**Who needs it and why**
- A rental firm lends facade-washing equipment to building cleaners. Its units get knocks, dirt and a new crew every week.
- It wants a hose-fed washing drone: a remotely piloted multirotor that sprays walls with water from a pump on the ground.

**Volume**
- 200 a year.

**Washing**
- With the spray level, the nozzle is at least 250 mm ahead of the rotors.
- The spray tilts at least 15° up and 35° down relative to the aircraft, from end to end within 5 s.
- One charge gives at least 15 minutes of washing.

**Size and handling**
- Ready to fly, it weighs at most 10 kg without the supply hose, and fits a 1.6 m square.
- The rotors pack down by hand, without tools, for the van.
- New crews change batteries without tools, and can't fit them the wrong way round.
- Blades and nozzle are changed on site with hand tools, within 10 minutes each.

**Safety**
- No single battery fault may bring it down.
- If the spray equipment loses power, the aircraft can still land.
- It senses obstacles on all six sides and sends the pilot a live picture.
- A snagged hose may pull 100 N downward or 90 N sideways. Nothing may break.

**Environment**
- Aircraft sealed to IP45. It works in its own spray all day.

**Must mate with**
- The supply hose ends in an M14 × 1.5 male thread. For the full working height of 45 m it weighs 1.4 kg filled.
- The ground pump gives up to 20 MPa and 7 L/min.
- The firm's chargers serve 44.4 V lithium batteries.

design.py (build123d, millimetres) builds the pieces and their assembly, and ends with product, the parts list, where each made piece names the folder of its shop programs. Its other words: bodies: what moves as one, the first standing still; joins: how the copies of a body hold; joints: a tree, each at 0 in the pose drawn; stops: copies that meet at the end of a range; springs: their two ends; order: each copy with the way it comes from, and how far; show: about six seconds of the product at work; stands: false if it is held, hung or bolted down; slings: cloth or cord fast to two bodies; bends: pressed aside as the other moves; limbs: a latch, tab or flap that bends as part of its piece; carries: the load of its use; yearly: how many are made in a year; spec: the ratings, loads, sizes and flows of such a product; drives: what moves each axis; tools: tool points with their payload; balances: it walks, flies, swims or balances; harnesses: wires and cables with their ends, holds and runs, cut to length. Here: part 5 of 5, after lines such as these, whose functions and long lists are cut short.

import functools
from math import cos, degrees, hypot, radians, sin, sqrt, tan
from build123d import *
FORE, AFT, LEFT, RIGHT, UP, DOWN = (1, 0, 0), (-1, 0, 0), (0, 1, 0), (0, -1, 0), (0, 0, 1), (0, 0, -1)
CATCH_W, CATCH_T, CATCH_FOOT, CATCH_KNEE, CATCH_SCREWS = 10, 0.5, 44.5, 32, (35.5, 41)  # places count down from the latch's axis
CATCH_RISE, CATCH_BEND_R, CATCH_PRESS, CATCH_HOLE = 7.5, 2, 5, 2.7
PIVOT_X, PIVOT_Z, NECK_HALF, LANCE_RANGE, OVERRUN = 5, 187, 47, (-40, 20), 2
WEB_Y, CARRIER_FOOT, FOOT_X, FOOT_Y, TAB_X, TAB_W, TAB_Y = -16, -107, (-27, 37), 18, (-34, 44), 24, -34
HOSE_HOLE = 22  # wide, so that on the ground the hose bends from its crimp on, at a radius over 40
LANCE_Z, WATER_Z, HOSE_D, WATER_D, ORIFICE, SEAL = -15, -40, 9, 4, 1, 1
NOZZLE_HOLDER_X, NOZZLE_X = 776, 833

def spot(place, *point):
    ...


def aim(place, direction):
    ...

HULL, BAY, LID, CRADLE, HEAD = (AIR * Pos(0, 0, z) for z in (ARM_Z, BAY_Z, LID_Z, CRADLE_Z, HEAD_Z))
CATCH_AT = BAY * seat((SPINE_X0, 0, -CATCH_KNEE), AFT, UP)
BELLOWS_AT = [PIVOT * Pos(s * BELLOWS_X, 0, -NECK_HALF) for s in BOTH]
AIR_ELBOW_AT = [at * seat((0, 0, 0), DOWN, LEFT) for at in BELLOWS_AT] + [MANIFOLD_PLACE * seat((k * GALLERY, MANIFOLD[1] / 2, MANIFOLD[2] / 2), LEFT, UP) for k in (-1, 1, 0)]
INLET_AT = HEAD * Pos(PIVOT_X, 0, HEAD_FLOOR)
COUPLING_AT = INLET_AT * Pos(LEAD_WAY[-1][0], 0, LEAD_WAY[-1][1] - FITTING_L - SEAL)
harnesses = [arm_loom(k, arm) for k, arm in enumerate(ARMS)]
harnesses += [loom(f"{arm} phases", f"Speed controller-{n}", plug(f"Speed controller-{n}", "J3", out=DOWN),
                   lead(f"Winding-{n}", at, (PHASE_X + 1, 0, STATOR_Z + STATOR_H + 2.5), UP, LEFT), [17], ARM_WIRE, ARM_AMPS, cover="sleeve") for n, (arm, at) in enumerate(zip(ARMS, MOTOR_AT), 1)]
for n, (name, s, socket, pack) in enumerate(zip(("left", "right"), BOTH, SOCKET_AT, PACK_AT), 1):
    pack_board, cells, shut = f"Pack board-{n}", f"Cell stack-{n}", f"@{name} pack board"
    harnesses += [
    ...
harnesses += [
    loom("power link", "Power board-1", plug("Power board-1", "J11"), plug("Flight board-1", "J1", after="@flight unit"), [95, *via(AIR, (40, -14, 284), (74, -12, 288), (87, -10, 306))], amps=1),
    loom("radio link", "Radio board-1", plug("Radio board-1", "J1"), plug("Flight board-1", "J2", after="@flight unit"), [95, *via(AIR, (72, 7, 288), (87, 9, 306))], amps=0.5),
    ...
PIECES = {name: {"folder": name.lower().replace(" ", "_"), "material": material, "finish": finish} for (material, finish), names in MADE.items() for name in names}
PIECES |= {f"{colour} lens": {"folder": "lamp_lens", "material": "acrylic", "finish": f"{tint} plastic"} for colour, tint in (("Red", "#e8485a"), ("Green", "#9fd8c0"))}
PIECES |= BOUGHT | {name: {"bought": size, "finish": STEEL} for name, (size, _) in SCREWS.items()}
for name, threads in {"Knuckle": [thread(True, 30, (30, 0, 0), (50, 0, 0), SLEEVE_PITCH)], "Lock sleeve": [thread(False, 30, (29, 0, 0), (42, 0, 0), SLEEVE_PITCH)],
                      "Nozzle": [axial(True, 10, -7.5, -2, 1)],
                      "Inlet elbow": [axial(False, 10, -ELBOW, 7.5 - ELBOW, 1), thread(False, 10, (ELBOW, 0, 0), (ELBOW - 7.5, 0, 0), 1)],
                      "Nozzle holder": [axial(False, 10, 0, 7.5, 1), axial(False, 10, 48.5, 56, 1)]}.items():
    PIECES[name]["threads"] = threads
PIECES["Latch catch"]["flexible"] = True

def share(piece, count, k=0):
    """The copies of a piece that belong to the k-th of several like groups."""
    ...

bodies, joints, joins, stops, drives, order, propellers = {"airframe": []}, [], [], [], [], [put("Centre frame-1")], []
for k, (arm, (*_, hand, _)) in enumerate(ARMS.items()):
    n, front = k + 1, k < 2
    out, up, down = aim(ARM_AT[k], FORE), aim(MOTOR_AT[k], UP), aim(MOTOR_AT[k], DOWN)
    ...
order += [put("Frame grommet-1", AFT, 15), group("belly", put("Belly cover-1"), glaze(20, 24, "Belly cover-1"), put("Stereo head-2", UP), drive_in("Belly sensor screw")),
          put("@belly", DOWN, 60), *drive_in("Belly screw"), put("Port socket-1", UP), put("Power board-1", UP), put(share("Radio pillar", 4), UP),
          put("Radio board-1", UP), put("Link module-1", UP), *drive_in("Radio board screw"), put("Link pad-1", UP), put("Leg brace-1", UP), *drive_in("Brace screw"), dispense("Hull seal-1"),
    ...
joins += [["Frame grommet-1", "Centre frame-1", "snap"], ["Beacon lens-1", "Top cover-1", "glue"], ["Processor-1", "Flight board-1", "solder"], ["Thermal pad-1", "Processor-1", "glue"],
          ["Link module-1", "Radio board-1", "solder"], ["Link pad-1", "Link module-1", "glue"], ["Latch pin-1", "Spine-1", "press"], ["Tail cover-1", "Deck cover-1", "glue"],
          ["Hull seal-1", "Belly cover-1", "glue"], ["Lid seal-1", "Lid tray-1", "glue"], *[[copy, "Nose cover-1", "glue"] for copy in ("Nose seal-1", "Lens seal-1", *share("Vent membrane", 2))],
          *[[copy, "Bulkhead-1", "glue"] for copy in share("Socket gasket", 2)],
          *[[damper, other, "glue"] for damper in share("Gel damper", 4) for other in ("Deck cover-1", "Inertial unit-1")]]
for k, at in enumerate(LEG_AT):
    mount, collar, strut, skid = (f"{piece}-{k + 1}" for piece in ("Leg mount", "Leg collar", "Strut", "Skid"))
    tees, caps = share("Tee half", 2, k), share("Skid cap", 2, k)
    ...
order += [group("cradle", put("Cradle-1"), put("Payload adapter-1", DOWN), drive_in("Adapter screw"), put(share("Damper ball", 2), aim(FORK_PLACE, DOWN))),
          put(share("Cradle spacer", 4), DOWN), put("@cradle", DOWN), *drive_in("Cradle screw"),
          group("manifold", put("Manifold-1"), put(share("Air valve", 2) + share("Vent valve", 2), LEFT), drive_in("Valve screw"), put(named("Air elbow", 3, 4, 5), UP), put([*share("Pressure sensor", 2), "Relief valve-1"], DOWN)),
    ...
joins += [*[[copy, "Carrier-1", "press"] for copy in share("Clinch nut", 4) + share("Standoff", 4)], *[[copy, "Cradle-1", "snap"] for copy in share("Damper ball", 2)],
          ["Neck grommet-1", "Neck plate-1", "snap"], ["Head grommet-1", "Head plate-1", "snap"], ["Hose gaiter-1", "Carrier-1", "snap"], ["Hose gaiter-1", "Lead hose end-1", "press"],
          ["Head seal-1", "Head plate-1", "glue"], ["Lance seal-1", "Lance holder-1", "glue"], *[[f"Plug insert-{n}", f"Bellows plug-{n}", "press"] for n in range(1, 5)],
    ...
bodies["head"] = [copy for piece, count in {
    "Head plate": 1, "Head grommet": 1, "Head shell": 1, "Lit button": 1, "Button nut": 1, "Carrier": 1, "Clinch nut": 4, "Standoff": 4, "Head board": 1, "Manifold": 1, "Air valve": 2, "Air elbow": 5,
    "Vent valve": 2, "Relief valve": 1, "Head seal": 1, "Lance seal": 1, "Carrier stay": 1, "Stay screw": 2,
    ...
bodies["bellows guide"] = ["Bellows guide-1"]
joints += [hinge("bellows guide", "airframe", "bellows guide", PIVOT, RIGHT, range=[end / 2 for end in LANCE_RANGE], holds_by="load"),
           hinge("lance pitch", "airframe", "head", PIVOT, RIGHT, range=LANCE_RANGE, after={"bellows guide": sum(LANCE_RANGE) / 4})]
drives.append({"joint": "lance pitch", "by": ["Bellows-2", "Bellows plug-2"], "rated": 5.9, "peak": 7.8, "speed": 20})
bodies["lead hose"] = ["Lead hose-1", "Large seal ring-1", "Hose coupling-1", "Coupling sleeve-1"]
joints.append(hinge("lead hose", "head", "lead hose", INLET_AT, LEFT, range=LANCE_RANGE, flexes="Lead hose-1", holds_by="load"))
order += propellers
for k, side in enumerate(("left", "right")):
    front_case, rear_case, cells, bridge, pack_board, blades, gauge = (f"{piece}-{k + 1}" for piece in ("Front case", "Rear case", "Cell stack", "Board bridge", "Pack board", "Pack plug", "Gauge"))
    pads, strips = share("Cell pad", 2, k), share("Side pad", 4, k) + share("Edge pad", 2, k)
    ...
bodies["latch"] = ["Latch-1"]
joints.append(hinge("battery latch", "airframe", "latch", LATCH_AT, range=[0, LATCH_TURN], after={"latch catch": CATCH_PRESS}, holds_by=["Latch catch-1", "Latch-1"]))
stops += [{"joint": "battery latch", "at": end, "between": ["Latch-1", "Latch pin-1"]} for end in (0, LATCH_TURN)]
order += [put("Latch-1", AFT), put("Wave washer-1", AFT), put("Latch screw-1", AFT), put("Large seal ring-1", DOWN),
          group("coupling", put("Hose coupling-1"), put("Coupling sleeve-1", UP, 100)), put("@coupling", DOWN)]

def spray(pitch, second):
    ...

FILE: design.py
product = {
    "name": "Hose-fed facade washing drone",
    "yearly": 200,
    "pieces": PIECES, "bodies": bodies, "joins": joins, "joints": joints, "stops": stops, "drives": drives, "order": order, "harnesses": harnesses,
    "springs": [{"copy": f"Bellows-{n}", "from": ["airframe", spot(at, 0, 0, 2 * NECK_HALF)], "to": ["head", spot(at, 0, 0, 0)]} for n, at in enumerate(BELLOWS_AT, 1)],
    "bends": [[copy, "Bellows guide-1"] for copy in share("Bellows", 2)],
    "limbs": [{"name": "latch catch", "of": "Latch catch-1", "box": [[0.3, -CATCH_W, -1], [CATCH_KNEE, CATCH_W, 6]], "at": spot(CATCH_AT, 0, 0, CATCH_T / 2), "axis": aim(CATCH_AT, LEFT), "range": [0, CATCH_PRESS]}],
    "slings": [["Boot-1", "airframe", "head"]],
    "tools": [{"on": "Nozzle-1", "at": spot(HEAD, NOZZLE_X + 23, 0, WATER_Z), "payload_kg": 0.02},  # the water in the lance
              {"on": "Lead hose end-1", "at": spot(INLET_AT, 0, 0, 0), "payload_kg": 1.4}],  # the filled hose
    "carries": [{"on": ["Lead hose end-1"], "newtons": 14}, {"on": ["Nozzle-1"], "newtons": 20, "way": AFT}],  # the hose, and the jet at a full 20 MPa
    "balances": True, "stands": False,
    "show": [spray(pitch, 1.5 * k) for k, pitch in enumerate((LANCE_RANGE[1], -10, LANCE_RANGE[0], 0), 1)],
    # 6.5 kg of aircraft and batteries, 1.3 kg of module, and an estimated 0.2 kg of lead hose
    # IP45 is the aircraft's rating; the spray head has a gaiter round its hose, and two fine drains
    "spec": {"grams": 8000, "volts": 44.4, "ip": 45, "mates": [["Hose coupling-1", "M14x1.5"]],
             "loads": [{"on": "Carrier-1", "newtons": 90, "way": LEFT, "at": spot(HEAD, PIVOT_X, HOSE_HOLE / 2, CARRIER_FOOT - 1)},
                       {"on": "Inlet elbow-1", "newtons": 100, "way": DOWN}],
             "flows": [{"of": "water", "bar": 200, "in": spot(COUPLING_AT, 0, 0, -83), "out": spot(HEAD, NOZZLE_X + 22, 0, WATER_Z), "bore": ORIFICE},
                       *[{"of": "air", "bar": 1.5, "in": spot(port, 9, 0, 8), "out": spot(at, 0, 0, NECK_HALF), "bore": 1.5} for port, at in zip(AIR_ELBOW_AT, BELLOWS_AT)]]},
}
